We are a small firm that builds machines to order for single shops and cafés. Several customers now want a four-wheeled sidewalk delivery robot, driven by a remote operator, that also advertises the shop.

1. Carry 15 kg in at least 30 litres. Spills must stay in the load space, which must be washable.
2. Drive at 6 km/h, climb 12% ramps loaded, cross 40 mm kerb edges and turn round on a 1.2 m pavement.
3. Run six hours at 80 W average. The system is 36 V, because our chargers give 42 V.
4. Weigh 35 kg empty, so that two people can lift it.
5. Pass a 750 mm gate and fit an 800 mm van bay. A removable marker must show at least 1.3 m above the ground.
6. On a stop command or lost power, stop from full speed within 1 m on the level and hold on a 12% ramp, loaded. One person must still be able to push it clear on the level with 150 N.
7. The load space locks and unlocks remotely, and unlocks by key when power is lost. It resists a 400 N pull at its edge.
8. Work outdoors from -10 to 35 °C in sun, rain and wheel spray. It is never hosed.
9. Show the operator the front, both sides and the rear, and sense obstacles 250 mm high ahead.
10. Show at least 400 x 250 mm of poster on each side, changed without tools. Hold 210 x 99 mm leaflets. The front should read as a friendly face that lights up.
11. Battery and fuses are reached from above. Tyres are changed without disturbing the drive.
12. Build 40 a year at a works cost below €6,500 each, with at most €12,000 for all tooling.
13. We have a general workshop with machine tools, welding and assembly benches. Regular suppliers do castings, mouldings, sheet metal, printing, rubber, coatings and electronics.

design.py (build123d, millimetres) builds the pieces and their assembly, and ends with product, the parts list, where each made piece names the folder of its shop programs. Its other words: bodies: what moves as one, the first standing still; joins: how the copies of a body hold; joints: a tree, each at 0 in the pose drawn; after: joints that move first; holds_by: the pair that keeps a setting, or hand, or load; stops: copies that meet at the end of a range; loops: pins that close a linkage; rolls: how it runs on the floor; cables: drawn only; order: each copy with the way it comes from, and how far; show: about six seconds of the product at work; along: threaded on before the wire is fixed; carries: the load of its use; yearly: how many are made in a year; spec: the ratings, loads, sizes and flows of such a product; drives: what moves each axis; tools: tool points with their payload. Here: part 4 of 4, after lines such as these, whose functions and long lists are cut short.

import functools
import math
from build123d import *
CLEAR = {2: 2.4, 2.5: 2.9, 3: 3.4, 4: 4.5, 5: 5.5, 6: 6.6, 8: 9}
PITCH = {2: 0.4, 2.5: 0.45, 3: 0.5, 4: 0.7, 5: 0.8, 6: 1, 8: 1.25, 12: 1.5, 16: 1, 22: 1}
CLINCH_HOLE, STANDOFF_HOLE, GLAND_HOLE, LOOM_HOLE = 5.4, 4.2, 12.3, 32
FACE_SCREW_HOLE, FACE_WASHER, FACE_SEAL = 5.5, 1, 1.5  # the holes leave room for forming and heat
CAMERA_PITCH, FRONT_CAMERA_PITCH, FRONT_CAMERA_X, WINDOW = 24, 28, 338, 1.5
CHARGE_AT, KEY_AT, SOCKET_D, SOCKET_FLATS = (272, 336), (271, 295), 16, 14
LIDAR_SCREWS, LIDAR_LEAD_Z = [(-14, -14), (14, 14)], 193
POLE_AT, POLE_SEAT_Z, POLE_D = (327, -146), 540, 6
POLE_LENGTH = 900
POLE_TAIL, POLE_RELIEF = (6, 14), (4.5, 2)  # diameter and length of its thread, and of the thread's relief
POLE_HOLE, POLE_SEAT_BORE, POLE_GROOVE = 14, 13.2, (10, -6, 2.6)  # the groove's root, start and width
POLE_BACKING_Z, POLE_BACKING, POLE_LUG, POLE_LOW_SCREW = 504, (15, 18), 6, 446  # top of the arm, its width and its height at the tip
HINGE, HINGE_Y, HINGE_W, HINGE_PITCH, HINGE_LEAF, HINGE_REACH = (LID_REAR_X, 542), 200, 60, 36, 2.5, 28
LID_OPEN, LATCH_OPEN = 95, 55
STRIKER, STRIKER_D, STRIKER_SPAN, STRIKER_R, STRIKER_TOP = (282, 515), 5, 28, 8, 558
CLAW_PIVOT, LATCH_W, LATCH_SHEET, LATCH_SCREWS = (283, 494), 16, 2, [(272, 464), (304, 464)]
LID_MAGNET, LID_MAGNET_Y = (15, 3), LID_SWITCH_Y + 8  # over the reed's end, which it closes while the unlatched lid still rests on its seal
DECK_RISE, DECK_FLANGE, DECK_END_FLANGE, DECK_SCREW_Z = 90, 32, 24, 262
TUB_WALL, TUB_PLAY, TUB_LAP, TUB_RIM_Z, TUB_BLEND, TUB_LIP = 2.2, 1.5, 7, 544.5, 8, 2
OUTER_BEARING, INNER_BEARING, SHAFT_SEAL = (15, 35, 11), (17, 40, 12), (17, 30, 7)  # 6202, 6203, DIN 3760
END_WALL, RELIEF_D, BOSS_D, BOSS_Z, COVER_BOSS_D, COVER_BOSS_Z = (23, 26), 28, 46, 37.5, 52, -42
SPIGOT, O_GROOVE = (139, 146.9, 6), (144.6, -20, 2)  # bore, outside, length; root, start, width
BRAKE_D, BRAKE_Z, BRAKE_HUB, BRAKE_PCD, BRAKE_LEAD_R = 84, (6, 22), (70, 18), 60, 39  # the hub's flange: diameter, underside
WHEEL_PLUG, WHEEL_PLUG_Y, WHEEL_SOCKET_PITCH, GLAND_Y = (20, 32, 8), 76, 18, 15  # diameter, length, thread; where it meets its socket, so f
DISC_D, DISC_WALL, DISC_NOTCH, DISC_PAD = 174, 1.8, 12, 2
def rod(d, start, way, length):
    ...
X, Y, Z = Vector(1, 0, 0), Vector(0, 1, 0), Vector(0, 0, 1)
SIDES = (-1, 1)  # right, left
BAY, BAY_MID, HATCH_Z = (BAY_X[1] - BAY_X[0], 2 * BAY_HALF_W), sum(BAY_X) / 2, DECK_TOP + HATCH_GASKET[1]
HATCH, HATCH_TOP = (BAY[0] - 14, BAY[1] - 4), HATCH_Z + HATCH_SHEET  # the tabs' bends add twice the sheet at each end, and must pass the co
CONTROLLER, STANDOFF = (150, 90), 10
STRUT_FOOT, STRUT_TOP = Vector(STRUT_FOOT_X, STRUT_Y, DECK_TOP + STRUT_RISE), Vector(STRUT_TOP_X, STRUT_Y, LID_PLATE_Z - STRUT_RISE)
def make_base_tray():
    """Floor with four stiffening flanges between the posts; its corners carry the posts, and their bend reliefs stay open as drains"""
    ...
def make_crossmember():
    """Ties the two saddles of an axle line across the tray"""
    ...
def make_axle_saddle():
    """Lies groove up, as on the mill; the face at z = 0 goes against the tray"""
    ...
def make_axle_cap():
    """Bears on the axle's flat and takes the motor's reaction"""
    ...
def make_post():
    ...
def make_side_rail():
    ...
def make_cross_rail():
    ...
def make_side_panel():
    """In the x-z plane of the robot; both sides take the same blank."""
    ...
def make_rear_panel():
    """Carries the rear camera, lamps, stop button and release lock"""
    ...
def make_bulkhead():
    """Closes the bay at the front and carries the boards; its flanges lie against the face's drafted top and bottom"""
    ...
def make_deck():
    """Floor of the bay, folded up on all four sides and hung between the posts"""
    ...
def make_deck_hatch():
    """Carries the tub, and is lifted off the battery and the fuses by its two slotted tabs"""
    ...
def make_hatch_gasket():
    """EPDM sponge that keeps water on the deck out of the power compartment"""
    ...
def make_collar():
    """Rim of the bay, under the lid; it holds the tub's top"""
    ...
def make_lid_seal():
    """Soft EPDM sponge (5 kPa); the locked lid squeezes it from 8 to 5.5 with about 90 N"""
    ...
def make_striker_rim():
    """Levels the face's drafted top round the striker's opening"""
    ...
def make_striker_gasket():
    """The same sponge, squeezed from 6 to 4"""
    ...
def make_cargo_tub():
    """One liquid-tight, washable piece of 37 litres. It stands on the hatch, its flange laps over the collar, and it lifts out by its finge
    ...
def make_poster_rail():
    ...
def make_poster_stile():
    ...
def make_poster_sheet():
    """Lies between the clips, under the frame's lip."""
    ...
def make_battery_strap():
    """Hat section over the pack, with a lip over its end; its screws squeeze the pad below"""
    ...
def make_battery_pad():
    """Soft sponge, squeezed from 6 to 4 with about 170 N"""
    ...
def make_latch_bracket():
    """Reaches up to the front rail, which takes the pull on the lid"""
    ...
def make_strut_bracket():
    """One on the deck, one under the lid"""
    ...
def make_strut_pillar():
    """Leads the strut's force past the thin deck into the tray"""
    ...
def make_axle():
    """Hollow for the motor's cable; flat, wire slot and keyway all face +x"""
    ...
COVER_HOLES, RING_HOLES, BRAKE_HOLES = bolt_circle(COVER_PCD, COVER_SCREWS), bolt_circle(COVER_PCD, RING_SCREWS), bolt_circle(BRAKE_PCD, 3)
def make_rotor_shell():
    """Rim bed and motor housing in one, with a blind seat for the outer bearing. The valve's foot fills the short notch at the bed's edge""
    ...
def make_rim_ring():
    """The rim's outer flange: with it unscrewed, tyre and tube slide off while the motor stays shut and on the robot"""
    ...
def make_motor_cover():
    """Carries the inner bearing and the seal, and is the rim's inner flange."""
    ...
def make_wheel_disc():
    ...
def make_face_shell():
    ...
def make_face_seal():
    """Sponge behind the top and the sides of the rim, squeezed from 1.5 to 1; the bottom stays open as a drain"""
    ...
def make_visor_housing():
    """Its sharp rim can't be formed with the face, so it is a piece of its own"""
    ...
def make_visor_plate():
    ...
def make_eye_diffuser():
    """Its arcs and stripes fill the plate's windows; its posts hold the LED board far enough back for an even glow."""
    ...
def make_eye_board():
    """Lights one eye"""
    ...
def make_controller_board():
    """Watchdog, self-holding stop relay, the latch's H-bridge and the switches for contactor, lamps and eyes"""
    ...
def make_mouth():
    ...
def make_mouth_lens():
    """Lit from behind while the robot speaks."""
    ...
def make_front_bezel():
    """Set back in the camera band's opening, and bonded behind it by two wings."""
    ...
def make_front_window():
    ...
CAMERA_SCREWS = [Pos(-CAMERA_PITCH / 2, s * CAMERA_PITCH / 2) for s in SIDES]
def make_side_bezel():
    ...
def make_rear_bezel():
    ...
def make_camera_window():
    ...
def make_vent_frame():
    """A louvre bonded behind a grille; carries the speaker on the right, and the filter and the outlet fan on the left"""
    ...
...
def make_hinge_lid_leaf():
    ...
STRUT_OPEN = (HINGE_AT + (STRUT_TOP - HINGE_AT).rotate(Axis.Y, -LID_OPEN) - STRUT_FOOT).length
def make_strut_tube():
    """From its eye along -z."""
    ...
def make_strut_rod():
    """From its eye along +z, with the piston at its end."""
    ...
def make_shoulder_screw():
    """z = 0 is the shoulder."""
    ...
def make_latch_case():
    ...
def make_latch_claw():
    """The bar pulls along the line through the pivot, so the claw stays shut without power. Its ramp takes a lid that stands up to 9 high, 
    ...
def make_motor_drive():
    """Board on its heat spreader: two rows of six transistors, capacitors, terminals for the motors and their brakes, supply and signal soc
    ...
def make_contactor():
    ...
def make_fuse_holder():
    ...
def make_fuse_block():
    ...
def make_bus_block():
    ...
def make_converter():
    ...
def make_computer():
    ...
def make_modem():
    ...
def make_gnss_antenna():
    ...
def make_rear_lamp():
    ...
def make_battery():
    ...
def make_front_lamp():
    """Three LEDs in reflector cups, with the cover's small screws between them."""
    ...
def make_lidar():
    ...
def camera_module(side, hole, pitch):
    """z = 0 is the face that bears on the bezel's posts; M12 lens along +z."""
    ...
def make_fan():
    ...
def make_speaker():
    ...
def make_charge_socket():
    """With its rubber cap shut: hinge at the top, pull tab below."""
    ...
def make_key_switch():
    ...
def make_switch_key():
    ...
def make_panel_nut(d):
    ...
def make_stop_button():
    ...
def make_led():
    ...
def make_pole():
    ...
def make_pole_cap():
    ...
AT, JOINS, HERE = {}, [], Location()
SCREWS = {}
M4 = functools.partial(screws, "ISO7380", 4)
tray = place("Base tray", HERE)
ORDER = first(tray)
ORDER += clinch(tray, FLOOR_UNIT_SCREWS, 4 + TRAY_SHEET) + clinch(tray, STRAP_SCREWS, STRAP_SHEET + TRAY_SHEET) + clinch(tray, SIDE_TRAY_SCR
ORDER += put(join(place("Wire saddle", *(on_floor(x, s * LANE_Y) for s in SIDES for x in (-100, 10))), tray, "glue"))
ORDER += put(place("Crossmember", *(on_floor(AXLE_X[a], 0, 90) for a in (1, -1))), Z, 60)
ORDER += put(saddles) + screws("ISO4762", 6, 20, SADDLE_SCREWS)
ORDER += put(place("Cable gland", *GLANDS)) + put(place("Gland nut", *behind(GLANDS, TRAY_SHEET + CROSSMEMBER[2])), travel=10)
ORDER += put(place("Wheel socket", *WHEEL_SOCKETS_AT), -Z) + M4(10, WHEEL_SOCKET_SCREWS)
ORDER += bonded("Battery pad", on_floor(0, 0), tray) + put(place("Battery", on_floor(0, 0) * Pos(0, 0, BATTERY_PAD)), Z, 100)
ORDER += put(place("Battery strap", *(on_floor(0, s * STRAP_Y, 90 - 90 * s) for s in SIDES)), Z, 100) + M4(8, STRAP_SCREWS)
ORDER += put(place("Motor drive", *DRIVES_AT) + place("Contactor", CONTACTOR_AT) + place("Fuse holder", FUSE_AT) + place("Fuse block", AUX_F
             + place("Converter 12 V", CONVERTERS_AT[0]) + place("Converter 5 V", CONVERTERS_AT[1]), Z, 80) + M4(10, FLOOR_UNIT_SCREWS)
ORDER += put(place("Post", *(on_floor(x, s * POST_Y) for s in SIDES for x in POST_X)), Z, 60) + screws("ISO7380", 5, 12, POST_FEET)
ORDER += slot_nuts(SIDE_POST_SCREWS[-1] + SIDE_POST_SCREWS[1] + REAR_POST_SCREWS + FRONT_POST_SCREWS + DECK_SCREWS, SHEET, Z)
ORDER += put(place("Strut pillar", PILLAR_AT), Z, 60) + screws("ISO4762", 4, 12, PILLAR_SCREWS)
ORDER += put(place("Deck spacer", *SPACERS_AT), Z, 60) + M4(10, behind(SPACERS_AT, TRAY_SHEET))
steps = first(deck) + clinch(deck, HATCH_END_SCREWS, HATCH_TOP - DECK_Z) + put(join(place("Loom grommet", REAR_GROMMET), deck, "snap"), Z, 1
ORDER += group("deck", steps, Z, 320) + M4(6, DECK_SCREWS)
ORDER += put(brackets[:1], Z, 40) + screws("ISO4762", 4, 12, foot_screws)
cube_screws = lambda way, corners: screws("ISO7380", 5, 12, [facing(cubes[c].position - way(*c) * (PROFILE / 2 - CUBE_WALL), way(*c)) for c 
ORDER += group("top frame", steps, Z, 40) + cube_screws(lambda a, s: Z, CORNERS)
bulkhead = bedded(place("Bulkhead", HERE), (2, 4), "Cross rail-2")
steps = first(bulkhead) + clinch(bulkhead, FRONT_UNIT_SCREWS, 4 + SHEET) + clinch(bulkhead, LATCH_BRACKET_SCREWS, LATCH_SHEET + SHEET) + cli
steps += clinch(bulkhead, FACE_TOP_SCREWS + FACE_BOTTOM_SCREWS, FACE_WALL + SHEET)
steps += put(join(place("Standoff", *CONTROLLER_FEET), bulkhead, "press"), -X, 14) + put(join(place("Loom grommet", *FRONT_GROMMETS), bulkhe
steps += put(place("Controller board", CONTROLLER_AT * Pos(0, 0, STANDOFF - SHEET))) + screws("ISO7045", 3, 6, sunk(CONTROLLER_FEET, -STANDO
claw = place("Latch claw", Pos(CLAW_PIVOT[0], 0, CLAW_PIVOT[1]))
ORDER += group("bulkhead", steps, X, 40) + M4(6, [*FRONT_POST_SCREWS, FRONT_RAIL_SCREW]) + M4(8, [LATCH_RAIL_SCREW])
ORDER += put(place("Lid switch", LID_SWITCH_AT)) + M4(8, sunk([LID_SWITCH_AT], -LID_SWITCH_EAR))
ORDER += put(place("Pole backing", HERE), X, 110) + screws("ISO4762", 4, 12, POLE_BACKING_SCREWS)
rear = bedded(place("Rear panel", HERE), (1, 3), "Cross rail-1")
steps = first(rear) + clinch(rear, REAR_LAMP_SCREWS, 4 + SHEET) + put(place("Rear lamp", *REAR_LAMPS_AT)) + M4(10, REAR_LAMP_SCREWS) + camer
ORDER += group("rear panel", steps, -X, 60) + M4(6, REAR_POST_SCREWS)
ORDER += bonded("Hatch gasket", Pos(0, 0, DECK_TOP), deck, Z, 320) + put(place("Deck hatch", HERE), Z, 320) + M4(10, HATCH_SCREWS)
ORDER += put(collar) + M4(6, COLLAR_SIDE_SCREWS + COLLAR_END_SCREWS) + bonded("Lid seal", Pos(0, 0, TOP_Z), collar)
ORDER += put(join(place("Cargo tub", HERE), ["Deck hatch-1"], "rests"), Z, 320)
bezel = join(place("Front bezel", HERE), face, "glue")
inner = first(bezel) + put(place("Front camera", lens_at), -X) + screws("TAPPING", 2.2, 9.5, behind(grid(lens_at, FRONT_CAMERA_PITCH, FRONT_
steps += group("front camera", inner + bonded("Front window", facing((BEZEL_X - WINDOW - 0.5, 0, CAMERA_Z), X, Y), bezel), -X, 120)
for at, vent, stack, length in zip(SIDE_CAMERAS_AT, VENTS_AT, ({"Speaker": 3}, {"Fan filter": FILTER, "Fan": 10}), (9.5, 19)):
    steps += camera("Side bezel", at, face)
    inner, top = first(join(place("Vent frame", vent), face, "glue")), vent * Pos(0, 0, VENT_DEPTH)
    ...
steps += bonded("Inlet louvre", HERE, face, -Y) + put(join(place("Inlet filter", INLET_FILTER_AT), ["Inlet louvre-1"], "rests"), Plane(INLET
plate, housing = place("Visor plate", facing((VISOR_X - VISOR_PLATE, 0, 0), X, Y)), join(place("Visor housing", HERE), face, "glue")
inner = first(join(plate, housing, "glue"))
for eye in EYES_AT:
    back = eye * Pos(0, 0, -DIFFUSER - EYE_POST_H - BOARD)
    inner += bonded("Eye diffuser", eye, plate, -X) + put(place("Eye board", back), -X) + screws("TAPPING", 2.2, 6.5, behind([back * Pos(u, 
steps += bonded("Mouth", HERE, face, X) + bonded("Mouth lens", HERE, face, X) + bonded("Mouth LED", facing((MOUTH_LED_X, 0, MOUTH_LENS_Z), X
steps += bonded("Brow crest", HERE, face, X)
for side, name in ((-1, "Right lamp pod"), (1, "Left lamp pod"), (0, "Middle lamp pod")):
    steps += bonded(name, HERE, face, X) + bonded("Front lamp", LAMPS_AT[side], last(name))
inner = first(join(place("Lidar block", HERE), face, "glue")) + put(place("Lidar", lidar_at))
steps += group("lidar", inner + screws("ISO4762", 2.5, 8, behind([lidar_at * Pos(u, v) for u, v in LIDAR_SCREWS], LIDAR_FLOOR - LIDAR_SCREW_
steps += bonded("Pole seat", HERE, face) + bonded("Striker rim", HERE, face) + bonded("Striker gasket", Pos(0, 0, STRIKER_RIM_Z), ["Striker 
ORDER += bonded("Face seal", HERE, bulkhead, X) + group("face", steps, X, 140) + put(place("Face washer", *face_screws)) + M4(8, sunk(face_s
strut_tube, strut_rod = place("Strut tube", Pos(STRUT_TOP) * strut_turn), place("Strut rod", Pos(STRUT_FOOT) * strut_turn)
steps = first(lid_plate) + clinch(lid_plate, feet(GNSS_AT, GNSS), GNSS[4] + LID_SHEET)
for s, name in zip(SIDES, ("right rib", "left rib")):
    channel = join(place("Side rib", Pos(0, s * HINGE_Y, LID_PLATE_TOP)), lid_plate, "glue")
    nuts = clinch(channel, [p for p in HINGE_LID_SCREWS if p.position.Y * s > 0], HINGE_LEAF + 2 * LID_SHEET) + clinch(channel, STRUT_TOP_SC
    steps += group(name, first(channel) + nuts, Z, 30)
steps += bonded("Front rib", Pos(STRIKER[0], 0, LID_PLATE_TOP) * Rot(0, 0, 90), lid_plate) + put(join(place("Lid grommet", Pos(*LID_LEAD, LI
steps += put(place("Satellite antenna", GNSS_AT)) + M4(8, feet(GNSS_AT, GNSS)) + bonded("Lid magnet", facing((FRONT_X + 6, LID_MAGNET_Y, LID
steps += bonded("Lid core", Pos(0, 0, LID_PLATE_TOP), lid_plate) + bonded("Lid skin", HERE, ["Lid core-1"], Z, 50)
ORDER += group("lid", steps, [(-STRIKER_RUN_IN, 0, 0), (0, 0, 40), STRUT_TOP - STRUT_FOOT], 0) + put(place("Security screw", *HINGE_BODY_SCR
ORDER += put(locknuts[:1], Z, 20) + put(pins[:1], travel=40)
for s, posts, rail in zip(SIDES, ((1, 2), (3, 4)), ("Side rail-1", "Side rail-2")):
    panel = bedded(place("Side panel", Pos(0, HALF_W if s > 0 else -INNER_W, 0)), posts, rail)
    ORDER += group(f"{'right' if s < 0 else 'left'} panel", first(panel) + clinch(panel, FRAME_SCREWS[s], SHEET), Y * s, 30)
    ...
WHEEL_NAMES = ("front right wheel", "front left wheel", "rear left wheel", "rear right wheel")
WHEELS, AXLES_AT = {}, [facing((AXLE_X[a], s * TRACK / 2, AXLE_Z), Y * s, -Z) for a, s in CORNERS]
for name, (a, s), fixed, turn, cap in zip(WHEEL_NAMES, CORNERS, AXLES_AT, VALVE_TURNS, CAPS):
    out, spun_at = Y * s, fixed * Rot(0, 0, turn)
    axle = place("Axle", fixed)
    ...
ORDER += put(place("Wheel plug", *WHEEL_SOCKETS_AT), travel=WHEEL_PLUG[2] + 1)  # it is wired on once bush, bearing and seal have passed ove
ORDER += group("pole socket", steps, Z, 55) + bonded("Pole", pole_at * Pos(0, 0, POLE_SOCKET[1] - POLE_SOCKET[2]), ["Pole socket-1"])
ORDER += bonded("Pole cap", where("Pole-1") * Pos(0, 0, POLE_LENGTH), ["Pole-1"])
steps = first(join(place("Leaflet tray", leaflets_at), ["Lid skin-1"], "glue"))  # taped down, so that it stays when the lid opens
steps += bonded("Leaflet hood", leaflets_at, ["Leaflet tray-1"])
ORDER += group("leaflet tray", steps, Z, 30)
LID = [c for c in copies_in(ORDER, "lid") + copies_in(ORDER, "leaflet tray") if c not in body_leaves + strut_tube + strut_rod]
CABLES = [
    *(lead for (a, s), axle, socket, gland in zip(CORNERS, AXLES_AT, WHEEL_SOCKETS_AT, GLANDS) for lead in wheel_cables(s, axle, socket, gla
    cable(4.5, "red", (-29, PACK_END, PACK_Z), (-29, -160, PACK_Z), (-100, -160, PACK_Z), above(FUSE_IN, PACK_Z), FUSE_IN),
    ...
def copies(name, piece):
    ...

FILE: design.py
if __name__ == "__main__":
    assembly = Compound(children=[
        *copies("Base tray", make_base_tray()),  # Base tray
        *copies("Clinch nut M4", make_clinch_nut()),  # Clinch nut M4
        *copies("Cable gland", make_cable_gland()),  # Cable gland
        *copies("Gland nut", make_panel_nut(12)),  # Gland nut
        *copies("Wire saddle", make_wire_saddle()),  # Wire saddle
        *copies("Crossmember", make_crossmember()),  # Crossmember
        *copies("Axle saddle", make_axle_saddle()),  # Axle saddle
        *copies("Cap screw M6x20", make_screw("ISO4762", 6, 20)),  # Cap screw M6x20
        *copies("Wheel socket", make_wheel_socket()),  # Wheel socket
        *copies("Battery pad", make_battery_pad()),  # Battery pad
        *copies("Battery", make_battery()),  # Battery
        *copies("Battery strap", make_battery_strap()),  # Battery strap
        *copies("Button screw M4x8", make_screw("ISO7380", 4, 8)),  # Button screw M4x8
        *copies("Motor drive", make_motor_drive()),  # Motor drive
        *copies("Contactor", make_contactor()),  # Contactor
        *copies("Fuse holder", make_fuse_holder()),  # Fuse holder
        *copies("Fuse block", make_fuse_block()),  # Fuse block
        *copies("Bus block", make_bus_block()),  # Bus block
        *copies("Converter 12 V", make_converter()),  # Converter 12 V
        *copies("Converter 5 V", make_converter()),  # Converter 5 V
        *copies("Button screw M4x10", make_screw("ISO7380", 4, 10)),  # Button screw M4x10
        *copies("Post", make_post()),  # Post
        *copies("Button screw M5x12", make_screw("ISO7380", 5, 12)),  # Button screw M5x12
        *copies("Slot nut", make_slot_nut()),  # Slot nut
        *copies("Strut pillar", make_strut_pillar()),  # Strut pillar
        *copies("Deck spacer", make_deck_spacer()),  # Deck spacer
        *copies("Cap screw M4x12", make_screw("ISO4762", 4, 12)),  # Cap screw M4x12
        *copies("Deck", make_deck()),  # Deck
        *copies("Strut bracket", make_strut_bracket()),  # Strut bracket
        *copies("Loom grommet", make_loom_grommet()),  # Loom grommet
        *copies("Button screw M4x6", make_screw("ISO7380", 4, 6)),  # Button screw M4x6
        *copies("Cross rail", make_cross_rail()),  # Cross rail
        *copies("Corner cube", make_corner_cube()),  # Corner cube
        *copies("Side rail", make_side_rail()),  # Side rail
        *copies("Bulkhead", make_bulkhead()),  # Bulkhead
        *copies("Standoff", ring(3, STANDOFF_HOLE, 0, STANDOFF)),  # Standoff
        *copies("Controller board", make_controller_board()),  # Controller board
        *copies("Pan screw M3x6", make_screw("ISO7045", 3, 6)),  # Pan screw M3x6
        *copies("Computer", make_computer()),  # Computer
        *copies("Modem", make_modem()),  # Modem
        *copies("Satellite antenna", make_gnss_antenna()),  # Satellite antenna
        *copies("Latch claw", make_latch_claw()),  # Latch claw
        *copies("Latch bracket", make_latch_bracket()),  # Latch bracket
        *copies("Latch case", make_latch_case()),  # Latch case
        *copies("Lid switch", make_lid_switch()),  # Lid switch
        *copies("Rear panel", make_rear_panel()),  # Rear panel
        *copies("Rear lamp", make_rear_lamp()),  # Rear lamp
        *copies("Rear bezel", make_rear_bezel()),  # Rear bezel
        *copies("Camera", camera_module(30, 2, CAMERA_PITCH)),  # Camera
        *copies("Cap screw M2x16", make_screw("ISO4762", 2, 16)),  # Cap screw M2x16
        *copies("Camera window", make_camera_window()),  # Camera window
        *copies("Stop button", make_stop_button()),  # Stop button
        *copies("Button nut", make_panel_nut(22)),  # Button nut
        *copies("Release lock", make_key_switch()),  # Release lock
        *copies("Hatch gasket", make_hatch_gasket()),  # Hatch gasket
        *copies("Deck hatch", make_deck_hatch()),  # Deck hatch
        *copies("Collar", make_collar()),  # Collar
        *copies("Lid seal", make_lid_seal()),  # Lid seal
        *copies("Cargo tub", make_cargo_tub()),  # Cargo tub
        *copies("Face shell", make_face_shell()),  # Face shell
        *copies("Front bezel", make_front_bezel()),  # Front bezel
        *copies("Front camera", camera_module(34, CLEAR[2], FRONT_CAMERA_PITCH)),  # Front camera
        *copies("Tapping screw 2.2x9.5", make_screw("TAPPING", 2.2, 9.5)),  # Tapping screw 2.2x9.5
        *copies("Lens O-ring", make_o_ring(14)),  # Lens O-ring
        *copies("Front window", make_front_window()),  # Front window
        *copies("Side bezel", make_side_bezel()),  # Side bezel
        *copies("Vent frame", make_vent_frame()),  # Vent frame
        *copies("Speaker", make_speaker()),  # Speaker
        *copies("Tapping screw 2.9x9.5", make_screw("TAPPING", 2.9, 9.5)),  # Tapping screw 2.9x9.5
        *copies("Fan", make_fan()),  # Fan
        *copies("Fan filter", make_fan_filter()),  # Fan filter
        *copies("Tapping screw 2.9x19", make_screw("TAPPING", 2.9, 19)),  # Tapping screw 2.9x19
        *copies("Inlet louvre", make_inlet_louvre()),  # Inlet louvre
        *copies("Inlet filter", make_inlet_filter()),  # Inlet filter
        *copies("Charge socket", make_charge_socket()),  # Charge socket
        *copies("Socket nut", make_panel_nut(SOCKET_D)),  # Socket nut
        *copies("Key switch", make_key_switch()),  # Key switch
        *copies("Switch key", make_switch_key()),  # Switch key
        *copies("Visor plate", make_visor_plate()),  # Visor plate
        *copies("Visor housing", make_visor_housing()),  # Visor housing
        *copies("Eye diffuser", make_eye_diffuser()),  # Eye diffuser
        *copies("Eye board", make_eye_board()),  # Eye board
        *copies("Tapping screw 2.2x6.5", make_screw("TAPPING", 2.2, 6.5)),  # Tapping screw 2.2x6.5
        *copies("Mouth", make_mouth()),  # Mouth
        *copies("Mouth lens", make_mouth_lens()),  # Mouth lens
        *copies("Mouth LED", make_led()),  # Mouth LED
        *copies("Brow crest", make_brow_crest()),  # Brow crest
        *copies("Right lamp pod", make_right_lamp_pod()),  # Right lamp pod
        *copies("Front lamp", make_front_lamp()),  # Front lamp
        *copies("Left lamp pod", make_left_lamp_pod()),  # Left lamp pod
        *copies("Middle lamp pod", make_middle_lamp_pod()),  # Middle lamp pod
        *copies("Lidar block", make_lidar_block()),  # Lidar block
        *copies("Lidar", make_lidar()),  # Lidar
        *copies("Cap screw M2.5x8", make_screw("ISO4762", 2.5, 8)),  # Cap screw M2.5x8
        *copies("Pole seat", make_pole_seat()),  # Pole seat
        *copies("Pole backing", make_pole_backing()),  # Pole backing
        *copies("Striker rim", make_striker_rim()),  # Striker rim
        *copies("Striker gasket", make_striker_gasket()),  # Striker gasket
        *copies("Face seal", make_face_seal()),  # Face seal
        *copies("Face washer", ring(4.3, 12, 0, FACE_WASHER)),  # Face washer
        *copies("Lid plate", make_lid_plate()),  # Lid plate
        *copies("Side rib", make_side_rib()),  # Side rib
        *copies("Front rib", make_front_rib()),  # Front rib
        *copies("Lid grommet", make_lid_grommet()),  # Lid grommet
        *copies("Lid magnet", rod(LID_MAGNET[0], (0, 0, 0), Z, LID_MAGNET[1])),  # Lid magnet
        *copies("Hinge body leaf", make_hinge_body_leaf()),  # Hinge body leaf
        *copies("Hinge lid leaf", make_hinge_lid_leaf()),  # Hinge lid leaf
        *copies("Strut tube", make_strut_tube()),  # Strut tube
        *copies("Strut rod", make_strut_rod()),  # Strut rod
        *copies("Strut pin", make_shoulder_screw()),  # Strut pin
        *copies("Strut nut", make_strut_nut()),  # Strut nut
        *copies("Striker", make_striker()),  # Striker
        *copies("Striker nut", make_thin_nut()),  # Striker nut
        *copies("Lid core", make_lid_core()),  # Lid core
        *copies("Lid skin", make_lid_skin()),  # Lid skin
        *copies("Security screw", make_security_screw()),  # Security screw
        *copies("Side panel", make_side_panel()),  # Side panel
        *copies("Poster clip", make_poster_clip()),  # Poster clip
        *copies("Poster sheet", make_poster_sheet()),  # Poster sheet
        *copies("Poster rail", make_poster_rail()),  # Poster rail
        *copies("Poster stile", make_poster_stile()),  # Poster stile
        *copies("Axle", make_axle()),  # Axle
        *copies("Stator", make_stator()),  # Stator
        *copies("Key", make_key()),  # Key
        *copies("Rotor shell", make_rotor_shell()),  # Rotor shell
        *copies("Motor cover", make_motor_cover()),  # Motor cover
        *copies("Magnet ring", make_magnet_ring()),  # Magnet ring
        *copies("Winding", make_winding()),  # Winding
        *copies("Hall board", make_hall_board()),  # Hall board
        *copies("Axle sleeve", make_axle_sleeve()),  # Axle sleeve
        *copies("Axle bush", make_axle_bush()),  # Axle bush
        *copies("Brake magnet", make_brake_magnet()),  # Brake magnet
        *copies("Brake hub", make_brake_hub()),  # Brake hub
        *copies("Outer bearing outer ring", make_bearing_ring(OUTER_BEARING, True)),  # Outer bearing outer ring
        *copies("Outer bearing inner ring", make_bearing_ring(OUTER_BEARING, False)),  # Outer bearing inner ring
        *copies("Tyre", make_tyre()),  # Tyre
        *copies("Inner tube", make_inner_tube()),  # Inner tube
        *copies("Valve", make_valve()),  # Valve
        *copies("O-ring", make_o_ring(O_GROOVE[0])),  # O-ring
        *copies("Inner bearing outer ring", make_bearing_ring(INNER_BEARING, True)),  # Inner bearing outer ring
        *copies("Inner bearing inner ring", make_bearing_ring(INNER_BEARING, False)),  # Inner bearing inner ring
        *copies("Shaft seal", make_shaft_seal()),  # Shaft seal
        *copies("Rim ring", make_rim_ring()),  # Rim ring
        *copies("Disc pad", rod(BOSS_D - 6, (0, 0, 0), Z, DISC_PAD)),  # Disc pad
        *copies("Wheel disc", make_wheel_disc()),  # Wheel disc
        *copies("Axle cap", make_axle_cap()),  # Axle cap
        *copies("Cap screw M8x25", make_screw("ISO4762", 8, 25)),  # Cap screw M8x25
        *copies("Wheel plug", make_wheel_plug()),  # Wheel plug
        *copies("Pole socket", make_pole_socket()),  # Pole socket
        *copies("Pole O-ring", make_o_ring(POLE_GROOVE[0], 2)),  # Pole O-ring
        *copies("Pole", make_pole()),  # Pole
        *copies("Pole cap", make_pole_cap()),  # Pole cap
        *copies("Leaflet tray", make_leaflet_tray()),  # Leaflet tray
        *copies("Leaflet hood", make_leaflet_hood()),  # Leaflet hood
    ])


def made(name, material, finish, **more):
    return {name: {"folder": name.lower().replace(" ", "_"), "material": material, "finish": finish, **more}}


def bought(name, what, finish, material, grams, **more):
    return {name: {"bought": what, "finish": finish, "material": material, "grams": grams, **more}}


def thread(male, d, start, end):
    return {"male": male, "d": d, "pitch": PITCH[d], "from": list(start), "to": list(end)}


WHITE, WHITE_PAINT, BLACK, SHEET_ALLOY = "#f1efe9 plastic", "#f1efe9 paint", "black plastic", "aluminium 5052-H32"
HUB_MOTOR = "frameless outer-rotor brushless motor 36 V 250 W, 147 x 26: wound stator of 27 teeth, Hall board, steel ring with 30 magnets N35H"
PNEUMATIC = "pneumatic tyre 10 x 2.50-6.5 with inner tube and angled valve"
STRUT, BUTT_HINGE = "gas spring 6/15, 90 N, 160 stroke, damped at its end, 8 mm eyes", "cranked stainless hinge 60 wide"
LATCH = "rotary latch actuator: reversible 12 V 6 W worm gear motor with claw, shut and open switches and cable release"
BRAKE = "spring-applied holding brake 84 x 16, 4 N m, released by 36 V 9 W (2 W holding), with splined hub"
KEY_SWITCH = "key switch M16, 48 V 4 A, with its key"
PIECES = [
    *(made(name, SHEET_ALLOY, WHITE_PAINT) for name in ("Base tray", "Side panel", "Rear panel", "Collar", "Leaflet tray", "Leaflet hood")),
    *(made(name, SHEET_ALLOY, "aluminium") for name in ("Bulkhead", "Deck", "Deck hatch", "Battery strap", "Lid plate", "Side rib", "Front rib")),
    *(made(name, "aluminium 6063-T6", "aluminium") for name in ("Crossmember", "Post", "Side rail", "Cross rail", "Poster rail", "Poster stile")),
    *(made(name, "aluminium 6061-T6", "aluminium") for name in ("Axle saddle", "Strut pillar")),
    *(made(name, "structural steel S355", "zinc steel") for name in ("Axle cap", "Strut bracket", "Latch bracket")), made("Axle", "alloy steel 42CrMo4", "blackened steel"),
    *(made(name, "aluminium 6061-T6", "#38393c paint") for name in ("Rotor shell", "Motor cover", "Rim ring")),
    *(made(name, "ASA", WHITE) for name in ("Face shell", "Wheel disc")), made("Lid skin", "ASA", "#1670c4 plastic"), made("Poster sheet", "ASA", "#2b2b2e plastic"), made("Cargo tub", "ABS", "#c9cbcc plastic"),
    *(made(name, "PA12", WHITE_PAINT) for name in ("Visor housing", "Right lamp pod", "Left lamp pod", "Middle lamp pod", "Lidar block", "Brow crest", "Pole seat")),
    *(made(name, "PA12", "#ddd6c8 paint") for name in ("Front bezel", "Side bezel", "Rear bezel")), *(made(name, "PA12", BLACK) for name in ("Vent frame", "Inlet louvre", "Striker rim")), made("Mouth", "PA12", "#33434a paint"),
    made("Visor plate", "acrylic", "#33434a plastic"), *(made(name, "resin", "#a9d6e8 plastic") for name in ("Eye diffuser", "Mouth lens")),
    made("Front window", "acrylic", "clear"), made("Camera window", "acrylic", "#5a4334 plastic"),
    made("Lid core", "foam", "grey foam"), *(made(name, "foam", "black rubber") for name in ("Lid seal", "Face seal", "Striker gasket", "Hatch gasket", "Battery pad")),
    made("Striker", "stainless steel 304", "stainless steel", threads=[thread(True, 5, (0, s * STRIKER_SPAN / 2, STRIKER_LEG - STRIKER_THREAD), (0, s * STRIKER_SPAN / 2, STRIKER_LEG)) for s in SIDES]),
    made("Pole socket", "stainless steel 303", "stainless steel", threads=[thread(True, POLE_TAIL[0], (0, 0, POLE_FOOT - POLE_RELIEF[1]), (0, 0, POLE_FOOT - POLE_TAIL[1]))]),
    made("Pole backing", "aluminium 6061-T6", "aluminium", threads=[thread(False, POLE_TAIL[0], POLE_THREAD_AT.position, POLE_THREAD_AT.position - Z * POLE_BACKING[1])]),
    *(made(name, "FR4", "green") for name in ("Eye board", "Controller board")),
    *({name: {"bought": f"{standard} {'' if standard == 'TAPPING' else 'M'}{d}x{length}", "finish": "stainless steel"}} for name, (standard, d, length) in SCREWS.items()),
    *({name: {"bought": what}} for name, what in (
        ("Clinch nut M4", "CLINCH M4"), ("Standoff", f"STANDOFF M3x{STANDOFF}"), ("Strut nut", "ISO7040 M6"), ("Striker nut", "ISO4035 M5"),
        ("O-ring", "ORING 144x1.5"), ("Lens O-ring", "ORING 14x1.5"), ("Pole O-ring", "ORING 10x2"), ("Mouth LED", "LED 5"), ("Outer bearing outer ring", "BEARING 6202"), ("Outer bearing inner ring", "BEARING 6202"),
        ("Inner bearing outer ring", "BEARING 6203"), ("Inner bearing inner ring", "BEARING 6203"))),
    bought("Slot nut", "T-slot nut M4 for slot 6, with spring ball", "zinc steel", "steel", 2, threads=[thread(False, 4, (0, 0, -0.4), (0, 0, -5.2))]),
    bought("Deck spacer", f"hexagon spacer M4 x {DECK_RISE}, tapped at both ends", "aluminium", "aluminium", 13,
           threads=[thread(False, 4, (0, 0, 0), (0, 0, SPACER_TAP)), thread(False, 4, (0, 0, DECK_RISE), (0, 0, DECK_RISE - SPACER_TAP))]),
    bought("Corner cube", "three-way cube connector for 20 x 20 profile", "aluminium", "aluminium", 12),
    bought("Cable gland", "cable gland M12 x 1.5 for 3 to 6.5 mm", BLACK, "PA6", 4, threads=[thread(True, 12, (0, 0, 0), (0, 0, -8))]),
    bought("Gland nut", "locknut M12 x 1.5", BLACK, "PA6", 1, threads=[thread(False, 12, (0, 0, 0), (0, 0, 3))]),
    bought("Loom grommet", "slit membrane grommet for a 32 mm hole, seven cables", "black rubber", "rubber EPDM", 3), bought("Wire saddle", "self-adhesive wire saddle on a stand-off", WHITE, "PA6", 3),
    bought("Axle sleeve", "silicone cable sleeve 6.4 x 0.6", WHITE, "silicone", 2), bought("Axle bush", "rubber cable bush for an 8.5 mm bore, 6 mm cable", "black rubber", "rubber EPDM", 1),
    bought("Face washer", "large washer ISO 7093 M4", "stainless steel", "stainless steel", 1),
    bought("Release lock", "key lock M16 that pulls a Bowden cable", "chrome", "zinc", 50, threads=[thread(True, 16, (0, 0, 0), (0, 0, -26))]),
    bought("Security screw", "button screw M4 x 8 with pinned socket", "stainless steel", "stainless steel", 1, threads=[thread(True, 4, (0, 0, 0), (0, 0, -8))]),
    bought("Lid grommet", "split grommet for a 12 mm hole, 3 mm cable", "black rubber", "rubber EPDM", 1),
    bought("Lid switch", "sealed reed switch with mounting ear, 30 V 0.5 A, closes at 2.5 mT", BLACK, "ABS", 5), bought("Lid magnet", "neodymium disc magnet 15 x 3", "chrome", "steel", 4),
    bought("Poster clip", "releasable spring clip for 20 mm trim, 20 long, 0.2 thick", "stainless steel", "stainless spring steel 301", 0.7, flexible=True),
    bought("Fan filter", "foam filter mat 40 x 40, 45 ppi", "black rubber", "foam", 1), bought("Inlet filter", "foam filter mat 26 x 44, 45 ppi", "black rubber", "foam", 1),
    bought("Disc pad", "reclosable fastener 40 across, both halves self-adhesive", BLACK, "PA6", 2),
    bought("Wheel socket", "ten-pole socket M16, IP67, 3 x 20 A and 7 signals, with foot and open-ended lead", BLACK, "PA6", 20,
           threads=[thread(False, 16, (0, 0, 0), (0, 0, -WHEEL_PLUG[2])), *(thread(False, 4, p, Vector(p) - X * 9) for p in WHEEL_SOCKET_HOLES)]),

    bought("Wheel plug", "keyed ten-pole plug M16, IP67, field-wireable, with crimp contacts", BLACK, "PA6", 12, threads=[thread(True, 16, (0, 0, 0), (0, 0, -WHEEL_PLUG[2]))]),
    bought("Brake magnet", BRAKE, "zinc steel", "steel", 350, threads=[thread(False, 4, (x, y, BRAKE_Z[0]), (x, y, BRAKE_Z[0] + 8)) for x, y in BRAKE_HOLES]),
    bought("Brake hub", BRAKE, "aluminium", "aluminium", 45, threads=[thread(False, 4, (x, y, END_WALL[0]), (x, y, BRAKE_HUB[1])) for x, y in BRAKE_HOLES]),
    bought("Key", "parallel key DIN 6885 A 6 x 6 x 16", "steel", "steel", 4), bought("Shaft seal", "radial shaft seal DIN 3760 17 x 30 x 7, NBR", "black rubber", "rubber NBR", 5),
    bought("Stator", HUB_MOTOR, "steel", "electrical steel", 820), bought("Winding", HUB_MOTOR, "copper", "copper", 300), bought("Hall board", HUB_MOTOR, "green plastic", "FR4", 4),
    bought("Magnet ring", HUB_MOTOR, "steel", "steel", 420),
    bought("Tyre", PNEUMATIC, "#2e2d2c rubber", "rubber NR", 480), bought("Inner tube", PNEUMATIC, "black rubber", "rubber", 90), bought("Valve", PNEUMATIC, "brass", "brass", 10),
    bought("Hinge body leaf", BUTT_HINGE, "stainless steel", "stainless steel", 60), bought("Hinge lid leaf", BUTT_HINGE, "stainless steel", "stainless steel", 45),
    bought("Strut tube", STRUT, "black paint", "steel", 110), bought("Strut rod", STRUT, "chrome", "steel", 55),
    bought("Strut pin", "shoulder screw ISO 7379 8 x 10, M6, class 12.9, zinc flake coated", "zinc flake steel", "steel", 11, threads=[thread(True, 6, (0, 0, 0), (0, 0, -11))]),
    bought("Latch case", LATCH, "zinc steel", "steel", 190, threads=[thread(False, 4, (x, -LATCH_W / 2, z), (x, 1, z)) for x, z in LATCH_SCREWS]), bought("Latch claw", LATCH, "stainless steel", "stainless steel", 20),
    bought("Battery", "lithium-ion pack 10S5P of 18650 cells, 36 V 14.5 Ah 522 Wh, with 60 A protection board and thermistor", "#24476e plastic", "ABS", 3000),
    bought("Motor drive", "dual brushless motor drive 36 V, 2 x 20 A peak, Hall inputs, two brake outputs, on its heat spreader", "#1f6b45 plastic", "FR4", 290),
    bought("Contactor", "DC contactor 48 V 100 A with precharge resistor, coil 12 V 4 W", BLACK, "PA6", 190), bought("Fuse holder", "MIDI fuse holder with 40 A 58 V fuse", "#b3261e plastic", "PA6", 45),
    bought("Fuse block", "two-way blade fuse block with two 7.5 A 58 V fuses", BLACK, "PA6", 35), bought("Bus block", "two-pole bus block 100 A", BLACK, "PA6", 70),
    bought("Converter 12 V", "fused DC-DC converter 36 V to 12 V 5 A", "aluminium", "aluminium", 140), bought("Converter 5 V", "fused DC-DC converter 36 V to 5 V 6 A", "aluminium", "aluminium", 140),
    bought("Computer", "vision computer 5 V 15 W with heat sink, inertial unit and audio amplifier", "#3a3a3c paint", "aluminium", 260),
    bought("Modem", "LTE modem with satellite receiver and two aerials, USB 5 V 3 W", BLACK, "ABS", 130), bought("Satellite antenna", "active GNSS patch antenna", BLACK, "ABS", 40),
    bought("Camera", "USB camera module 30 x 30, M12 lens, 5 V 1 W", "#3b2f28 plastic", "FR4", 12, threads=[thread(False, 2, p.position, p.position - Z * 3) for p in CAMERA_SCREWS]),
    bought("Front camera", "USB wide-angle camera module 34 x 34, M12 lens, 5 V 1 W", BLACK, "FR4", 16),
    bought("Lidar", "360 degree lidar 38 x 38 x 32, 5 V 1 W", BLACK, "ABS", 42, threads=[thread(False, 2.5, (u, v, 0), (u, v, 7)) for u, v in LIDAR_SCREWS]),
    bought("Front lamp", "sealed LED running lamp with three lenses, 12 V 3 W", "chrome", "PC", 28), bought("Rear lamp", "sealed red LED marker lamp 12 V 1 W", "#b3261e plastic", "PC", 25),
    bought("Fan", "fan 40 x 40 x 10, IP55, 12 V 1 W", BLACK, "PBT", 14), bought("Speaker", "waterproof speaker 40 x 40, 4 ohm 3 W", BLACK, "ABS", 30),
    bought("Charge socket", "charge socket M16, 42 V 5 A, with rubber cap", "#d9dde0 plastic", "PA6", 25, threads=[thread(True, 16, (0, 0, 0), (0, 0, -22))]),
    bought("Key switch", KEY_SWITCH, "chrome", "zinc", 35, threads=[thread(True, 16, (0, 0, 0), (0, 0, -26))]), bought("Switch key", KEY_SWITCH, "brass", "brass", 7),
    bought("Socket nut", "panel nut M16 x 1", "brass", "brass", 3, threads=[thread(False, 16, (0, 0, 0), (0, 0, 3))]),
    bought("Stop button", "emergency stop button 22 mm, latching, 2 NC, IP65", "#c0281e plastic", "PA6", 50, threads=[thread(True, 22, (0, 0, 0), (0, 0, -14))]),
    bought("Button nut", "panel nut M22 x 1", BLACK, "PA6", 2, threads=[thread(False, 22, (0, 0, 0), (0, 0, 3))]),
    bought("Pole", f"pultruded glass-fibre rod {POLE_D} x {POLE_LENGTH}", BLACK, "glass fibre", 50), bought("Pole cap", "rubber end cap for 6 mm rod", "black rubber", "rubber", 1),
]
STRUT_AXIS, STRUT_STROKE = list((STRUT_TOP - STRUT_FOOT).normalized()), STRUT_OPEN - (STRUT_TOP - STRUT_FOOT).length

product = {
    "name": "Four-wheeled sidewalk delivery robot",
    "yearly": 40,
    "pieces": {name: piece for entry in PIECES for name, piece in entry.items()},
    "bodies": {"chassis": tray, **WHEELS, "lid": LID, "claw": claw, "strut rod": strut_rod, "strut tube": strut_tube},
    "joins": JOINS,
    "joints": [
        *({"name": name, "type": "hinge", "on": "chassis", "moves": name, "at": list(at.position), "axis": [0, 1, 0]} for name, at in zip(WHEEL_NAMES, AXLES_AT)),
        {"name": "latch", "type": "hinge", "on": "chassis", "moves": "claw", "at": [CLAW_PIVOT[0], 0, CLAW_PIVOT[1]], "axis": [0, 1, 0], "range": [0, LATCH_OPEN]},
        {"name": "lid", "type": "hinge", "on": "chassis", "moves": "lid", "at": [HINGE[0], 0, HINGE[1]], "axis": [0, -1, 0], "range": [0, LID_OPEN], "after": {"latch": LATCH_OPEN},
         "holds_by": strut_rod + strut_tube},
        {"name": "strut swing", "type": "hinge", "on": "chassis", "moves": "strut rod", "at": list(STRUT_FOOT), "axis": [0, 1, 0]},
        {"name": "strut stroke", "type": "slide", "on": "strut rod", "moves": "strut tube", "at": list(STRUT_TOP), "axis": STRUT_AXIS, "range": [0, STRUT_STROKE]},
    ],
    "loops": [{"between": ["strut tube", "lid"], "at": list(STRUT_TOP), "axis": [0, 1, 0]}],
    "stops": [{"joint": "lid", "at": LID_OPEN, "between": strut_rod + strut_tube}, {"joint": "strut stroke", "at": STRUT_STROKE, "between": strut_rod + strut_tube},
              {"joint": "lid", "at": 0, "between": ["Lid plate-1", "Lid seal-1"]}],
    # 0.75 N m per A: 5 N m at 7 A, 15 N m at the drive's 20 A; 750 degrees a second is 6 km/h
    "drives": [*({"joint": name, "by": [f"Stator-{k}", f"Magnet ring-{k}"], "rated": 5, "peak": 15, "speed": 750, "brake": True} for k, name in enumerate(WHEEL_NAMES, 1)),
               {"joint": "latch", "by": ["Latch case-1", *claw], "rated": 1, "peak": 2, "speed": 90, "brake": True}],
    "rolls": {"along": [1, 0, 0], "wheels": [[name, f"Tyre-{k}"] for k, name in enumerate(WHEEL_NAMES, 1)]},
    "tools": [{"on": "Cargo tub-1", "at": [BAY_MID, 0, HATCH_TOP + TUB_WALL], "payload_kg": 15}],
    "carries": [{"on": ["Cargo tub-1"], "newtons": 150}],
    "cables": CABLES,
    "order": ORDER,
    "show": [{"move": {"roll": 700}, "seconds": 2}, {"light": True, "move": {"latch": LATCH_OPEN}, "seconds": 0.5}, {"move": {"lid": LID_OPEN}, "seconds": 1.2},
             {"move": {"lid": 0}, "seconds": 1.2}, {"move": {"latch": 0}, "seconds": 0.4}, {"move": {"roll": 0}, "seconds": 1.7}],
    "spec": {"grams": 35000, "volts": 36, "watts": 80, "run_hours": 6},
}
